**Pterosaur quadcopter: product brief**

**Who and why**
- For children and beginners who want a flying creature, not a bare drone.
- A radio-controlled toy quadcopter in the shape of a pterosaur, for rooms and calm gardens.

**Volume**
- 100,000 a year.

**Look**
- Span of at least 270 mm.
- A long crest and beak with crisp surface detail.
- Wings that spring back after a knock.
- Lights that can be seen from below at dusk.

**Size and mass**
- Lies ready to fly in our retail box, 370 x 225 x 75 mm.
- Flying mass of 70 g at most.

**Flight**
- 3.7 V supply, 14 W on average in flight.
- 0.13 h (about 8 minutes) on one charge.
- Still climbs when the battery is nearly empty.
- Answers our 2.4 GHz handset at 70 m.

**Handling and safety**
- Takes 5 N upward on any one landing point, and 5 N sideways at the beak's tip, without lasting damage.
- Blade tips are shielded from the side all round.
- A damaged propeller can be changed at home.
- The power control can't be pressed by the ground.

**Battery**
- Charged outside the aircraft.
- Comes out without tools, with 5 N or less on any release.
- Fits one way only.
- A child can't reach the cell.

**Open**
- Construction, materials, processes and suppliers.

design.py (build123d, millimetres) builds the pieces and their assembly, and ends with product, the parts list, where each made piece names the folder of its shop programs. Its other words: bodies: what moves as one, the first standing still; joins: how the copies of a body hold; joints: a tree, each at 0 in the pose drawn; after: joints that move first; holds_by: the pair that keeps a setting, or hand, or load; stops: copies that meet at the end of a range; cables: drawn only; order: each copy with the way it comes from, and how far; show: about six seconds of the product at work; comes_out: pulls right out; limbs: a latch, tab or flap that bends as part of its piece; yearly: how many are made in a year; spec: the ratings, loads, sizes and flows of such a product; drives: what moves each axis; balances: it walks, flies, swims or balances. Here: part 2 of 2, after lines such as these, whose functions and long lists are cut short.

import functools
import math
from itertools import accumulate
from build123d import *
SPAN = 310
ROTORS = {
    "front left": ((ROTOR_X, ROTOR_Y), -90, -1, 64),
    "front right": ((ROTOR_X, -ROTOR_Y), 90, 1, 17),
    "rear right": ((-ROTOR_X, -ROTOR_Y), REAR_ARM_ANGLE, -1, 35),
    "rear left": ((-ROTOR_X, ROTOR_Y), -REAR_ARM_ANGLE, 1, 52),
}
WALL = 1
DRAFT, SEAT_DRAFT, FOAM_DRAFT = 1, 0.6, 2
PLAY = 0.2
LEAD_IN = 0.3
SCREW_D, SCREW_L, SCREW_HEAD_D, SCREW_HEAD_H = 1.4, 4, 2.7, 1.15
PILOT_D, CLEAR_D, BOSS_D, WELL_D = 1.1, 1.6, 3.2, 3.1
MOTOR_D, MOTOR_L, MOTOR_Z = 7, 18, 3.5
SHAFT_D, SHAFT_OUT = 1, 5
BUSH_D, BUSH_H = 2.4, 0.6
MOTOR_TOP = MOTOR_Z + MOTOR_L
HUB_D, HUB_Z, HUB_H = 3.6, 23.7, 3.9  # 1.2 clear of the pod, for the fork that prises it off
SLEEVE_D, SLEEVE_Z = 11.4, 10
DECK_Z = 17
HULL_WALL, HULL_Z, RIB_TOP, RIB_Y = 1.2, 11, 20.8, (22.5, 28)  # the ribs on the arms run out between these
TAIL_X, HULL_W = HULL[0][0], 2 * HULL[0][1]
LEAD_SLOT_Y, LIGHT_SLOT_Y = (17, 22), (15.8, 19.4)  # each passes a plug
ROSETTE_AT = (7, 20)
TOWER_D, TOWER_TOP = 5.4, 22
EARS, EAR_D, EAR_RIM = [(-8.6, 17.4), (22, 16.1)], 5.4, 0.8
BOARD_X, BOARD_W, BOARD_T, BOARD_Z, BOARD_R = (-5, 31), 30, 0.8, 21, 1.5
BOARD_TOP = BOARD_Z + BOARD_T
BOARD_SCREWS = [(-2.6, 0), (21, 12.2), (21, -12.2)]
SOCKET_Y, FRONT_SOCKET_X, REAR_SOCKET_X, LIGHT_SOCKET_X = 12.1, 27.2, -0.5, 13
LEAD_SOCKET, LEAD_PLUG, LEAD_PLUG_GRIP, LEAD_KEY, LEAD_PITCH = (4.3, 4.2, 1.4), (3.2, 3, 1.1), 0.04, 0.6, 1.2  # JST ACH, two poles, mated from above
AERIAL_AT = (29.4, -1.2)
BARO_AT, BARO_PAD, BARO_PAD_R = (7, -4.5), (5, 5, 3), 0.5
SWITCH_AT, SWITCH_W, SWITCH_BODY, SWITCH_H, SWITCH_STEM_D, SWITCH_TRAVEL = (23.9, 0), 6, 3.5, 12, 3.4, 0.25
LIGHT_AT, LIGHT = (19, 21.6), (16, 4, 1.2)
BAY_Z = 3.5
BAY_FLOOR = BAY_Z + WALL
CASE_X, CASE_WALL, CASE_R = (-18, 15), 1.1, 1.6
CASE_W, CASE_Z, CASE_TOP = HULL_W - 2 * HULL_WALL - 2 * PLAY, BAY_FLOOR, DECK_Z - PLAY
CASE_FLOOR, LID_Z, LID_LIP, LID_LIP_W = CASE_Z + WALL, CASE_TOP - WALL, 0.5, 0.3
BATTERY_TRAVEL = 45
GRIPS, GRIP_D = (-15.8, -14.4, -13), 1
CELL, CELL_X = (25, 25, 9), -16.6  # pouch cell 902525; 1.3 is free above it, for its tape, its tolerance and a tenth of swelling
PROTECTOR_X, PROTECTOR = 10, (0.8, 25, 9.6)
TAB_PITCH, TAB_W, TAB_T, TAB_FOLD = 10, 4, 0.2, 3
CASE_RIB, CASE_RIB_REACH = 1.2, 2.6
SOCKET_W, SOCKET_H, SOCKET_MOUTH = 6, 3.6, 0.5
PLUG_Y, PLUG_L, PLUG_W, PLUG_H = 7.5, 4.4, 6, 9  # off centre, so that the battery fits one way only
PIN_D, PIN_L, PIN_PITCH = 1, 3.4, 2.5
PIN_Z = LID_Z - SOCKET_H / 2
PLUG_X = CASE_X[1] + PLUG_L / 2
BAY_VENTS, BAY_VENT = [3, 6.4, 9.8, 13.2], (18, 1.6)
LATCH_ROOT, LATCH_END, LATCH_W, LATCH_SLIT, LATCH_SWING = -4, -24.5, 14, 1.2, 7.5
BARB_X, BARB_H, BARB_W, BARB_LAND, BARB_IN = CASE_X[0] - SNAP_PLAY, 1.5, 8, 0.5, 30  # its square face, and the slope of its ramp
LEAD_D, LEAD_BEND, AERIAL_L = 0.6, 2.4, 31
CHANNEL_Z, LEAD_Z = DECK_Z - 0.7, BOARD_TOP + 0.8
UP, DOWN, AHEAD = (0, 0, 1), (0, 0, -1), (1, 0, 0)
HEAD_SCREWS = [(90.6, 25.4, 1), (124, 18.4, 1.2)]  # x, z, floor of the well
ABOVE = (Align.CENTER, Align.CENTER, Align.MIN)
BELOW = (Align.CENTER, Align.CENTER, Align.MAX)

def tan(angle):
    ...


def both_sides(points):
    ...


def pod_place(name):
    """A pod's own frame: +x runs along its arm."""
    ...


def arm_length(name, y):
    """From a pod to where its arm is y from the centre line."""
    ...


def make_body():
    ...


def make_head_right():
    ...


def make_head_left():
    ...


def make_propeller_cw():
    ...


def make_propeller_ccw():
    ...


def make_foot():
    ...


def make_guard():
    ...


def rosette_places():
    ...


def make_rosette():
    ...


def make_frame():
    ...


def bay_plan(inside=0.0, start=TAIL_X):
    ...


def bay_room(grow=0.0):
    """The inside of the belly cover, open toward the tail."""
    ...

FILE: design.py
def make_belly_cover():
    room = bay_room()
    with BuildPart() as cover:
        extrude(Plane.XY.offset(HULL_Z) * bay_plan(), amount=HULL_Z - BAY_Z, dir=(0, 0, -1), taper=SEAT_DRAFT)
        fillet([edge for edge in cover.edges().group_by(Axis.Z)[0] if edge.center().X > TAIL_X + 1], 1)
        # ears, whose half rims locate the cover on the frame's bosses
        with BuildSketch(Plane.XY.offset(HULL_Z)):
            for x, y in EARS:
                with Locations((x, 0)):
                    SlotCenterToCenter(2 * y, EAR_D, rotation=90)
            with Locations(*both_sides(EARS)):
                Circle(CLEAR_D / 2, mode=Mode.SUBTRACT)
        extrude(amount=-WALL)
        with BuildSketch(Plane.XY.offset(HULL_Z)):
            for x, y in EARS:
                with Locations(*both_sides([(x, y)])):
                    Circle(EAR_D / 2)
                    Circle((BOSS_D + PLAY) / 2, mode=Mode.SUBTRACT)
                with Locations((x, 0)):
                    Rectangle(EAR_D, 2 * y, mode=Mode.SUBTRACT)
        extrude(amount=EAR_RIM)
        add(room, mode=Mode.SUBTRACT)
        # vents, and the slits that free the latch
        with BuildSketch(Plane.XY.offset(BAY_Z)):
            with Locations(*[(x, 0) for x in BAY_VENTS]):
                SlotOverall(*BAY_VENT, rotation=90)
            with Locations(*both_sides([(TAIL_X, (LATCH_W + LATCH_SLIT) / 2)])):
                SlotOverall(2 * (LATCH_ROOT - TAIL_X), LATCH_SLIT)
        extrude(amount=WALL, mode=Mode.SUBTRACT)
        # latch: a tongue of the floor, whose square barb springs up behind the battery; a finger presses its tab down to let go
        with BuildSketch(Plane.XY.offset(BAY_Z)) as tongue:
            with Locations((LATCH_END, 0)):
                Rectangle(LATCH_ROOT - LATCH_END, LATCH_W, align=(Align.MIN, Align.CENTER))
            fillet(tongue.vertices().group_by(Axis.X)[0], 3)
        extrude(amount=WALL)
        with BuildSketch(Plane.XZ):
            crest = BARB_X - BARB_LAND
            Polygon((BARB_X, BAY_FLOOR), (BARB_X, BAY_FLOOR + BARB_H), (crest, BAY_FLOOR + BARB_H), (crest - BARB_H / tan(BARB_IN), BAY_FLOOR), align=None)
        extrude(amount=BARB_W / 2, both=True)
    return cover.part


def case_plan(inside=0.0):
    with BuildSketch() as plan:
        with Locations((sum(CASE_X) / 2, 0)):
            RectangleRounded(CASE_X[1] - CASE_X[0] - 2 * inside, CASE_W - 2 * inside, max(CASE_R - inside, 0.3))
    return plan.sketch


def make_battery_case():
    depth = LID_Z - CASE_Z
    with BuildPart() as case:
        extrude(Plane.XY.offset(LID_Z) * case_plan(), amount=depth, dir=(0, 0, -1), taper=SEAT_DRAFT)
        # only the front lower edge is bevelled, to ride over the latch; the rear one is square, for its barb
        with BuildSketch(Plane.XZ):
            with Locations((CASE_X[1], CASE_Z)):
                RegularPolygon(2 * LEAD_IN, 4)
        extrude(amount=CASE_W, both=True, mode=Mode.SUBTRACT)
        with Locations(*[(x, y, LID_Z) for x, y in both_sides([(x, CASE_W / 2 - 0.1) for x in GRIPS])]):
            Cone(GRIP_D / 2 - 0.1, GRIP_D / 2, depth - WALL, align=BELOW)
        extrude(Plane.XY.offset(LID_Z) * case_plan(CASE_WALL), amount=depth - WALL, dir=(0, 0, -1), taper=SEAT_DRAFT, mode=Mode.SUBTRACT)
        with BuildSketch(Plane.YZ.offset(CASE_X[1])):
            with Locations((PLUG_Y, LID_Z)):
                Trapezoid(SOCKET_W + PLAY + 0.15, SOCKET_H, 90 - DRAFT, rotation=180, align=(Align.CENTER, Align.MIN))
        extrude(amount=-1.5 * WALL, mode=Mode.SUBTRACT)
        # ribs that slot the protection board in and keep it off the cell
        with BuildSketch(Plane.XY.offset(CASE_FLOOR)):
            with Locations((PROTECTOR_X + PROTECTOR[0] / 2, 0)):
                with GridLocations(PROTECTOR[0] + CASE_RIB + PLAY / 2, CASE_W - CASE_WALL - CASE_RIB_REACH, 2, 2):
                    Rectangle(CASE_RIB, CASE_RIB_REACH)
        extrude(amount=CELL[2], taper=SEAT_DRAFT)
    return case.part


def make_battery_lid():
    with BuildPart() as lid:
        extrude(Plane.XY.offset(LID_Z) * case_plan(), amount=WALL)
        chamfer(lid.edges().group_by(Axis.Z)[-1], 0.4)
        # a narrow, bevelled lip locates the lid for welding; it ends outside the pouch, so that only the flat is over it
        with BuildSketch(Plane.XY.offset(LID_Z)):
            add(case_plan(CASE_WALL + 0.05))
            with Locations((CASE_X[1], PLUG_Y)):
                Rectangle(6 * WALL, SOCKET_W + 2 * PLAY, mode=Mode.SUBTRACT)
        extrude(amount=-LID_LIP)
        extrude(Plane.XY.offset(LID_Z) * case_plan(CASE_WALL + LID_LIP_W + LID_LIP), amount=LID_LIP, dir=(0, 0, -1), taper=-45, mode=Mode.SUBTRACT)
    return lid.part


# ---------------------------------------------------------------- electrics

def lead_sockets():
    """The places of the board's six sockets; +x is the way that the leads leave."""
    spots = {name: (FRONT_SOCKET_X if x > 0 else REAR_SOCKET_X, math.copysign(SOCKET_Y, y)) for name, ((x, y), *_) in ROTORS.items()}
    spots["left light"], spots["right light"] = both_sides([(LIGHT_SOCKET_X, SOCKET_Y)])
    return {name: Pos(x, y, BOARD_TOP) * Rot(0, 0, math.copysign(90, y)) for name, (x, y) in spots.items()}


def make_flight_board():
    with BuildPart() as board:
        with BuildSketch():
            with Locations((sum(BOARD_X) / 2, 0)):
                RectangleRounded(BOARD_X[1] - BOARD_X[0], BOARD_W, BOARD_R)
            with Locations(*BOARD_SCREWS):
                Circle(CLEAR_D / 2, mode=Mode.SUBTRACT)
        extrude(amount=BOARD_T)
    return board.part


def make_barometer_pad():
    with BuildPart() as pad:
        with BuildSketch():
            RectangleRounded(*BARO_PAD[:2], BARO_PAD_R)
        extrude(amount=BARO_PAD[2])
    return pad.part


def make_motor_can():
    with BuildPart() as can:
        Cylinder(MOTOR_D / 2, MOTOR_L, align=ABOVE)
        chamfer(can.edges().sort_by(Axis.Z)[-1], 0.3)
        with Locations((0, 0, MOTOR_L)):
            Cylinder(BUSH_D / 2, BUSH_H, align=ABOVE)
        with Locations((0, 0, 2)):
            Cylinder(SHAFT_D / 2 + 0.02, MOTOR_L, align=ABOVE, mode=Mode.SUBTRACT)
    return can.part


def make_motor_shaft():
    with BuildPart() as shaft:
        with Locations((0, 0, 2)):
            Cylinder(SHAFT_D / 2, MOTOR_L + SHAFT_OUT - 2, align=ABOVE)
        chamfer(shaft.edges().sort_by(Axis.Z)[-1], 0.1)
    return shaft.part


def make_cell():
    with BuildPart() as cell:
        Box(*CELL, align=(Align.MIN, Align.CENTER, Align.MIN))
        fillet(cell.edges().filter_by(Axis.X), 1.5)
        # its two tabs, soldered flat to the protection board on the bench and then folded up with it
        with Locations((CELL[0], 0, CELL[2] / 4)), GridLocations(0, TAB_PITCH, 1, 2):
            reach = PROTECTOR_X - CELL_X - CELL[0]
            Box(reach, TAB_W, TAB_T, align=(Align.MIN, Align.CENTER, Align.MIN))
            with Locations((reach, 0, 0)):
                Box(TAB_T, TAB_W, TAB_FOLD, align=(Align.MAX, Align.CENTER, Align.MIN))
    return cell.part


def make_protection_board():
    with BuildPart() as board:
        Box(*PROTECTOR, align=(Align.MIN, Align.CENTER, Align.MIN))
        with Locations(Plane.YZ.offset(PROTECTOR[0])), Locations((-4, 2.6), (1, 2.6)):
            Box(3, 3, 1, align=ABOVE)  # the monitor and its twin switch
    return board.part


def make_battery_socket():
    with BuildPart() as socket:
        Box(CASE_X[1] - PROTECTOR_X - PROTECTOR[0], SOCKET_W, SOCKET_H, align=(Align.MAX, Align.CENTER, Align.CENTER))
        with Locations(Plane.YZ), GridLocations(PIN_PITCH, 0, 2, 1):
            Cylinder(PIN_D / 2 + 0.02, PIN_L + 0.4, align=BELOW, mode=Mode.SUBTRACT)
            Cone(PIN_D / 2, PIN_D / 2 + SOCKET_MOUTH, SOCKET_MOUTH, align=BELOW, mode=Mode.SUBTRACT)
    return socket.part


def make_battery_plug():
    with BuildPart() as plug:
        Box(PLUG_L, PLUG_W, PLUG_H, align=BELOW)
        with Locations(Plane.YZ.offset(-PLUG_L / 2)), Locations((0, PIN_Z - BOARD_Z)), GridLocations(PIN_PITCH, 0, 2, 1):
            Cylinder(PIN_D / 2, PIN_L, align=BELOW)
        chamfer(plug.edges().group_by(Axis.X)[0], LEAD_IN)
    return plug.part


def lead_plug_plan(grip=0.0):
    """One corner is cut off, as its key; its friction lock is drawn as a tight fit"""
    with BuildSketch() as plan:
        Rectangle(LEAD_PLUG[0] - grip, LEAD_PLUG[1] - grip)
        chamfer(plan.vertices().group_by(Axis.X)[0].sort_by(Axis.Y)[0], LEAD_KEY)
    return plan.sketch


def make_lead_socket():
    with BuildPart() as socket:
        Box(*LEAD_SOCKET, align=ABOVE)
        extrude(Plane.XY.offset(LEAD_SOCKET[2]) * lead_plug_plan(LEAD_PLUG_GRIP), amount=-LEAD_PLUG[2], mode=Mode.SUBTRACT)
        with Locations((0, 0, LEAD_SOCKET[2])):
            Box(LEAD_SOCKET[0], LEAD_PITCH + LEAD_D + PLAY, LEAD_PLUG[2], align=(Align.MIN, Align.CENTER, Align.MAX), mode=Mode.SUBTRACT)
    return socket.part


def make_lead_plug():
    with BuildPart() as plug:
        extrude(Plane.XY.offset(LEAD_SOCKET[2]) * lead_plug_plan(), amount=-LEAD_PLUG[2])
    return plug.part


def make_switch_body():
    with BuildPart() as switch:
        Box(SWITCH_W, SWITCH_W, SWITCH_BODY, align=BELOW)
        with Locations((0, 0, -1)):
            Cylinder(SWITCH_STEM_D / 2 + 0.05, SWITCH_BODY, align=BELOW, mode=Mode.SUBTRACT)
            Cylinder(SWITCH_STEM_D / 2 + 0.55, 1 + SWITCH_TRAVEL, align=BELOW, mode=Mode.SUBTRACT)
    return switch.part


def make_switch_button():
    with BuildPart() as button:
        with Locations((0, 0, -1 - SWITCH_TRAVEL)):
            Cylinder(SWITCH_STEM_D / 2, SWITCH_H - 1 - SWITCH_TRAVEL, align=BELOW)
            Cylinder(SWITCH_STEM_D / 2 + 0.5, 1, align=BELOW)
        fillet(button.edges().sort_by(Axis.Z)[0], 0.4)
    return button.part


def make_light_strip():
    with BuildPart() as strip:
        Box(LIGHT[0], LIGHT[1], 0.4, align=BELOW)
        with GridLocations(LIGHT[0] / 3, 0, 3, 1):
            Box(2.8, 2.8, LIGHT[2], align=BELOW)
    return strip.part


def make_screw():
    with BuildPart() as screw:
        Cylinder(SCREW_HEAD_D / 2, SCREW_HEAD_H, align=ABOVE)
        fillet(screw.edges().sort_by(Axis.Z)[-1], 0.55)
        Cylinder(SCREW_D / 2, SCREW_L - 1.1, align=BELOW)
        with Locations((0, 0, -SCREW_L)):
            Cone(0.15, SCREW_D / 2, 1.1, align=ABOVE)
        with Locations((0, 0, SCREW_HEAD_H)), PolarLocations(0, 2, angular_range=180):
            Box(1.4, 0.35, 0.6, align=BELOW, mode=Mode.SUBTRACT)
    return screw.part


def way(place, *steps):
    """Points of a lead on the frame, from (position, direction) pairs in a place's own axes."""
    rounded = lambda vector: [round(value, 3) for value in vector]
    return [["frame", rounded((place * Pos(*spot)).position), rounded((Location((0, 0, 0), place.orientation) * Pos(*along)).position)] for spot, along in steps]


def into_plug(name, side):
    """The last of a lead, over the board's edge and into its plug; side is -1 for the plus lead."""
    z, back = LEAD_Z - BOARD_TOP, (-1, 0, 0)
    return way(lead_sockets()[name], *(((along, side * LEAD_PITCH / 2, z), back) for along in (LEAD_SOCKET[0] / 2 + 0.4, LEAD_PLUG[0] / 2)))


def motor_leads(name):
    """Out between the foot's prongs, up the pod, along the arm's channel, up through its slot and in a loose bow into the plug."""
    place, rise, low = pod_place(name), SLEEVE_D / 2 + 1.2, MOTOR_Z - LEAD_BEND
    colours = ("red", "blue") if ROTORS[name][2] < 0 else ("white", "black")
    slot = arm_length(name, LEAD_SLOT_Y[1])
    return [{"d": LEAD_D, "finish": f"{colour} plastic", "through": way(
        place, ((-0.5, y, MOTOR_Z), DOWN), ((LEAD_BEND - 0.5, y, low), AHEAD), ((rise - LEAD_BEND, y, low), AHEAD), ((rise, y, MOTOR_Z), UP),
        ((rise, y, CHANNEL_Z - LEAD_BEND), UP), ((rise + LEAD_BEND, y, CHANNEL_Z), AHEAD), ((slot - 1, y, CHANNEL_Z), AHEAD),
        ((slot - 1 + LEAD_BEND, y, CHANNEL_Z + LEAD_BEND), UP), ((slot - 1 + LEAD_BEND, y, LEAD_Z - LEAD_BEND), UP)) + into_plug(name, side)}
        for side, y, colour in zip((-1, 1), (LEAD_D / 2, -LEAD_D / 2), colours)]


def light_leads(name):
    place, start, z = lead_sockets()[name], LIGHT_AT[1] - LIGHT[1] / 2 - SOCKET_Y, DECK_Z - 0.4 - BOARD_TOP
    return [{"d": LEAD_D, "finish": f"{colour} plastic", "through": way(
        place, ((start, side * LEAD_PITCH / 2, z), (-1, 0, 0)), ((start - LEAD_BEND, side * LEAD_PITCH / 2, z + LEAD_BEND), UP),
        ((start - LEAD_BEND, side * LEAD_PITCH / 2, LEAD_Z - LEAD_BEND - BOARD_TOP), UP)) + into_plug(name, side)}
        for side, colour in ((-1, "red"), (1, "black"))]


def aerial():
    """Straight ahead off the board's front edge and along the tongue, clear of all copper and steel."""
    reach = AERIAL_L - (math.pi / 2 - 1) * LEAD_BEND
    return {"d": LEAD_D, "finish": "grey plastic", "through": way(
        Pos(*AERIAL_AT, BOARD_TOP), ((0, 0, 0), UP), ((LEAD_BEND, 0, LEAD_BEND), AHEAD), ((reach, 0, LEAD_BEND), AHEAD))}


if __name__ == "__main__":
    can, shaft, foot, guard, screw = make_motor_can(), make_motor_shaft(), make_foot(), make_guard(), make_screw()
    clockwise, anticlockwise, rosette, light = make_propeller_cw(), make_propeller_ccw(), make_rosette(), make_light_strip()
    socket, plug = make_lead_socket(), make_lead_plug()
    hubs = lambda hand: [Pos(*at, HUB_Z) * Rot(0, 0, angle) for at, _, turn, angle in ROTORS.values() if turn == hand]
    from_below = Rot(180, 0, 0)
    assembly = Compound(children=[
        make_frame(),  # Frame-1
        make_body(),  # Foam body-1
        make_head_left(),  # Head left-1
        make_head_right(),  # Head right-1
        *[place * rosette for place in rosette_places()],  # Rosette
        *[pod_place(name) * Pos(0, 0, MOTOR_Z) * can for name in ROTORS],  # Motor can
        *[pod_place(name) * Pos(0, 0, MOTOR_Z) * shaft for name in ROTORS],  # Motor shaft
        *[pod_place(name) * foot for name in ROTORS],  # Foot
        *[pod_place(name) * guard for name in ("rear right", "rear left")],  # Guard
        *[place * clockwise for place in hubs(-1)],  # Propeller CW
        *[place * anticlockwise for place in hubs(1)],  # Propeller CCW
        make_belly_cover(),  # Belly cover-1
        Pos(0, 0, BOARD_Z) * make_flight_board(),  # Flight board-1
        Pos(*BARO_AT, BOARD_TOP) * make_barometer_pad(),  # Barometer pad-1
        Pos(*SWITCH_AT, BOARD_TOP) * from_below * make_switch_body(),  # Switch body-1
        Pos(*SWITCH_AT, BOARD_TOP) * from_below * make_switch_button(),  # Switch button-1
        *[Pos(x, y, DECK_Z) * light for x, y in both_sides([LIGHT_AT])],  # Light strip
        *[place * socket for place in lead_sockets().values()],  # Lead socket
        *[place * plug for place in lead_sockets().values()],  # Lead plug
        Pos(PLUG_X, PLUG_Y, BOARD_Z) * make_battery_plug(),  # Battery plug-1
        make_battery_case(),  # Battery case-1
        make_battery_lid(),  # Battery lid-1
        Pos(CELL_X, 0, CASE_FLOOR) * make_cell(),  # Cell-1
        Pos(PROTECTOR_X, 0, CASE_FLOOR) * make_protection_board(),  # Protection board-1
        Pos(CASE_X[1], PLUG_Y, PIN_Z) * make_battery_socket(),  # Battery socket-1
        *[Pos(x, y, BOARD_TOP) * screw for x, y in BOARD_SCREWS],  # Screw
        *[Pos(x, y, HULL_Z - WALL) * from_below * screw for x, y in both_sides(EARS)],  # Screw
        *[Pos(x, y, TOWER_TOP - WALL) * from_below * screw for x, y in both_sides([ROSETTE_AT])],  # Screw
        *[Plane.XZ.location * Pos(x, z, floor) * screw for x, z, floor in HEAD_SCREWS],  # Screw
    ])

moulded = lambda folder, material, finish: {"folder": folder, "material": material, "finish": finish}
MOTOR = "coreless motor 718, 7 x 18 mm, 1 mm shaft, 3.7 V 2.5 A, 19000 rpm/V, 0.44 ohm, 28 AWG leads"
SWITCH = "tactile switch 6 x 6 x 12 mm, surface mount, 12 V 50 mA"
PROPELLERS = dict(zip(ROTORS, ("Propeller CW-1", "Propeller CCW-1", "Propeller CW-2", "Propeller CCW-2")))
copies = lambda piece, count: [f"{piece}-{k}" for k in range(1, count + 1)]
product = {
    "name": "Pterosaur quadcopter",
    "yearly": 100000,
    "pieces": {
        "Frame": moulded("frame", "ABS", "black plastic"),
        "Foam body": moulded("foam_body", "foam", "black paint"),  # expanded polypropylene (EPP) of 30 kg/m3, flamed and primed before painting
        "Head left": moulded("head_left", "PP", "#f7c319 plastic"),
        "Head right": moulded("head_right", "PP", "#f7c319 plastic"),
        "Rosette": moulded("rosette", "ABS", "white plastic"),
        "Foot": moulded("foot", "PP", "black plastic"),
        "Guard": moulded("guard", "PP", "black plastic"),
        "Propeller CW": moulded("propeller_cw", "PP", "#e8323c plastic"),
        "Propeller CCW": moulded("propeller_ccw", "PP", "black plastic"),
        "Belly cover": moulded("belly_cover", "ABS", "black plastic"),
        "Battery case": moulded("battery_case", "ABS", "black plastic"),
        "Battery lid": moulded("battery_lid", "ABS", "black plastic"),
        "Flight board": {"folder": "flight_board", "material": "FR4", "finish": "green plastic"},
        "Barometer pad": {"folder": "barometer_pad", "material": "foam", "finish": "dark grey foam"},
        "Motor can": {"bought": MOTOR, "finish": "nickel steel", "material": "steel", "grams": 3.1},
        "Motor shaft": {"bought": MOTOR, "finish": "steel", "material": "steel", "grams": 0.13},
        "Switch body": {"bought": SWITCH, "finish": "black plastic", "material": "PA6", "grams": 0.25},
        "Switch button": {"bought": SWITCH, "finish": "black plastic", "material": "PA6", "grams": 0.11},
        "Light strip": {"bought": "LED strip 16 x 4 mm, three LEDs with resistors, 3.7 V 45 mA, self-adhesive", "finish": "white plastic", "material": "FR4", "grams": 0.1},
        "Lead socket": {"bought": "JST BM02B-ACHSS two-pole socket, 1.2 mm pitch, keyed, surface mount, 2.5 A", "finish": "white plastic", "material": "PA6", "grams": 0.03},
        "Lead plug": {"bought": "JST ACHR-02V-S two-pole plug, keyed, crimped on its leads by the motor's or strip's maker, 2.5 A", "finish": "white plastic", "material": "PA6", "grams": 0.02},
        "Battery plug": {"bought": "two-pole battery plug, right-angle through-hole, tapered pins, 2.5 mm pitch, 12 A", "finish": "white plastic", "material": "PA6", "grams": 0.4},
        "Battery socket": {"bought": "two-pole battery socket, funnel mouths, 2.5 mm pitch, 12 A", "finish": "white plastic", "material": "PA6", "grams": 0.25},
        "Cell": {"bought": "lithium polymer pouch cell 902525 with solder tabs, 3.7 V 500 mAh 25 C", "finish": "aluminium", "grams": 12},
        "Protection board": {"bought": "one-cell lithium protection module with thermistor, 4.2 V 12 A", "finish": "green plastic", "material": "FR4", "grams": 0.5},
        "Screw": {"bought": "TAPPING 1.4x4"},
    },
    "bodies": {
        "frame": ["Frame-1"],
        **{name: [f"Motor shaft-{k}", PROPELLERS[name]] for k, name in enumerate(ROTORS, 1)},
        "battery": ["Battery case-1", "Battery lid-1", "Cell-1", "Protection board-1", "Battery socket-1"],
        "button": ["Switch button-1"],
    },
    "joins": [
        *[[copy, "Frame-1", "press"] for copy in copies("Motor can", 4)],
        *[[copy, "Frame-1", "snap"] for copy in copies("Foot", 4) + copies("Guard", 2)],
        *[[PROPELLERS[name], f"Motor shaft-{k}", "press"] for k, name in enumerate(ROTORS, 1)],
        ["Head left-1", "Head right-1", "press"],  # the halves are screwed shut round the frame's tongue, which keys them and whose flange they trap
        ["Light strip-1", "Frame-1", "glue"], ["Light strip-2", "Frame-1", "glue"], ["Cell-1", "Battery case-1", "glue"],  # double-sided tape
        ["Barometer pad-1", "Flight board-1", "glue"],  # a ring of adhesive that leaves the sensor's port open
        *[[copy, "Flight board-1", "solder"] for copy in ("Switch body-1", "Battery plug-1", *copies("Lead socket", 6))],
        *[[plug, socket, "press"] for plug, socket in zip(copies("Lead plug", 6), copies("Lead socket", 6))],
        ["Battery socket-1", "Protection board-1", "solder"], ["Cell-1", "Protection board-1", "solder"],
        ["Battery lid-1", "Battery case-1", "weld"],  # ultrasonic, drawn with its energy director melted away
    ],
    "joints": [
        *[{"name": name, "type": "hinge", "on": "frame", "moves": name, "at": [*at, MOTOR_TOP], "axis": [0, 0, hand]} for name, (at, _, hand, _) in ROTORS.items()],
        {"name": "battery", "type": "slide", "on": "frame", "moves": "battery", "at": [0, 0, PIN_Z], "axis": [-1, 0, 0], "range": [0, BATTERY_TRAVEL],
         "after": {"latch": LATCH_SWING}, "comes_out": True, "holds_by": ["Belly cover-1", "Battery case-1"]},
        {"name": "power", "type": "slide", "on": "frame", "moves": "button", "at": [*SWITCH_AT, BOARD_TOP + SWITCH_BODY], "axis": [0, 0, -1],
         "range": [0, SWITCH_TRAVEL], "holds_by": ["Switch body-1", "Switch button-1"]},
    ],
    "limbs": [{"name": "latch", "of": "Belly cover-1", "box": [[LATCH_END - 1, -(LATCH_W + LATCH_SLIT) / 2, BAY_Z - 1], [LATCH_ROOT, (LATCH_W + LATCH_SLIT) / 2, BAY_FLOOR + BARB_H + 1]],
               "at": [LATCH_ROOT, 0, BAY_FLOOR - WALL / 2], "axis": [0, -1, 0], "range": [0, LATCH_SWING]}],
    "stops": [{"joint": "battery", "at": 0, "between": ["Battery socket-1", "Battery plug-1"]}],
    # Direct drive, 0.5 mN m an ampere. A 42 mm propeller lifts 25 g at 34,000 rpm, for 1.25 mN m, 2.5 A and 2.9 V at the motor; the peak is 6 A.
    # With the battery as far aft as the tail hides it, the head leaves the centre of mass 9 mm ahead of the rotors' middle: in hover a front
    # rotor lifts 19.5 g at 0.98 mN m and 77 % duty, a rear one 10.5 g. After all drops, level lift is 1.5 times the weight at 4.2 V, 1.2 times at 3.5 V.
    "drives": [{"joint": name, "by": [f"Motor can-{k}", f"Motor shaft-{k}"], "rated": 0.001, "peak": 0.003, "speed": 204000, "brake": False}
               for k, name in enumerate(ROTORS, 1)],
    "balances": True,
    # Rails: VBAT, 3.7 V from the cell through its two tabs, protection board and socket to the plug J1 on the board; 4 A in hover, 12 A at most.
    #        +3V0 from regulator U5, 40 mA, for controller U1, motion sensor U2, radio U3 and barometer U4.
    # Motors: front left on socket J2, switched by Q1; front right on J3 by Q2; rear right on J4 by Q3; rear left on J5 by Q4. Each has
    #        a flywheel diode, a gate pull-down, and two leads along its arm that end in a keyed plug. No brakes and no encoders.
    # Current: U1 reads a 10 milliohm shunt under each switch (R12 to R15) and cuts the duty so that a motor takes 6 A at most, and all four 12 A.
    #        Over 3.5 A in one motor for 0.1 s is a stall.
    # Lights: both strips on sockets J6 and J7, switched by Q5; 90 mA. Aerial: a quarter-wave wire from J8, off the board's nose and along the tongue.
    # Stop: on the transmitter's stop command, a lost link, a stall or a long press on the power button SW1, the controller takes all four gates low.
    #        The button wakes it and puts it to sleep; only pulling the battery breaks the supply.
    "cables": [*(lead for name in ROTORS for lead in motor_leads(name)), *light_leads("left light"), *light_leads("right light"), aerial()],
    "order": [
        {"put": ["Frame-1"]},
        *[{"put": [f"Motor can-{k}", f"Motor shaft-{k}"], "from": [0, 0, -1], "travel": 30} for k in range(1, 5)],
        {"put": copies("Foot", 4), "from": [0, 0, -1], "travel": 15},
        {"put": copies("Guard", 2), "from": [0, 0, 1], "travel": 25},
        {"put": copies("Light strip", 2), "from": [0, 0, -1], "travel": 20},
        {"group": "board", "steps": [
            {"put": ["Flight board-1"]},
            {"put": ["Switch body-1", "Switch button-1"], "from": [0, 0, 1], "travel": 10},
            {"put": ["Battery plug-1"], "from": [0, 0, -1], "travel": 10},
            {"put": copies("Lead socket", 6), "from": [0, 0, 1], "travel": 10},
            {"put": ["Barometer pad-1"], "from": [0, 0, 1], "travel": 10}]},
        {"put": ["@board"], "from": [0, 0, 1], "travel": 30},
        {"put": copies("Screw", 3), "from": [0, 0, 1], "travel": 15},
        {"put": copies("Lead plug", 6), "from": [0, 0, 1], "travel": 5},
        {"put": ["Belly cover-1"], "from": [0, 0, -1], "travel": 25},
        {"put": copies("Screw", 7)[3:], "from": [0, 0, -1], "travel": 20},
        {"put": ["Foam body-1"], "from": [0, 0, 1], "travel": 30},
        {"put": copies("Rosette", 2), "from": [0, 0, 1], "travel": 20},
        {"put": copies("Screw", 9)[7:], "from": [0, 0, -1], "travel": 30},
        {"put": ["Head left-1"], "from": [0, 1, 0], "travel": 25},
        {"put": ["Head right-1"], "from": [0, -1, 0], "travel": 25},
        {"put": copies("Screw", 11)[9:], "from": [0, -1, 0], "travel": 20},
        {"put": list(PROPELLERS.values()), "from": [0, 0, 1], "travel": 20},
        {"group": "battery", "steps": [
            {"put": ["Battery case-1"]},
            {"group": "pack", "steps": [
                {"put": ["Protection board-1"]},
                {"put": ["Battery socket-1"], "from": [1, 0, 0], "travel": 10},
                {"put": ["Cell-1"], "from": [-1, 0, 0], "travel": 10}]},
            {"put": ["@pack"], "from": [0, 0, 1], "travel": 15},
            {"put": ["Battery lid-1"], "from": [0, 0, 1], "travel": 10}]},
        {"put": ["@battery"], "from": [-1, 0, 0], "travel": 70},
    ],
    "show": [
        {"move": {"power": SWITCH_TRAVEL}, "seconds": 0.3},
        {"move": {"power": 0}, "light": True, "seconds": 0.3},
        *[{"move": dict(zip(ROTORS, turned_to)), "seconds": 1.4, "steady": True} for turned_to in
          ((1440, 1440, 1440, 1440), (2520, 2520, 3240, 3240), (4320, 3600, 4320, 5040), (6120, 4680, 6120, 6120))],
    ],
    "spec": {"size": [195, SPAN, 58], "grams": 60, "volts": 3.7, "watts": 14, "run_hours": 0.13},
}
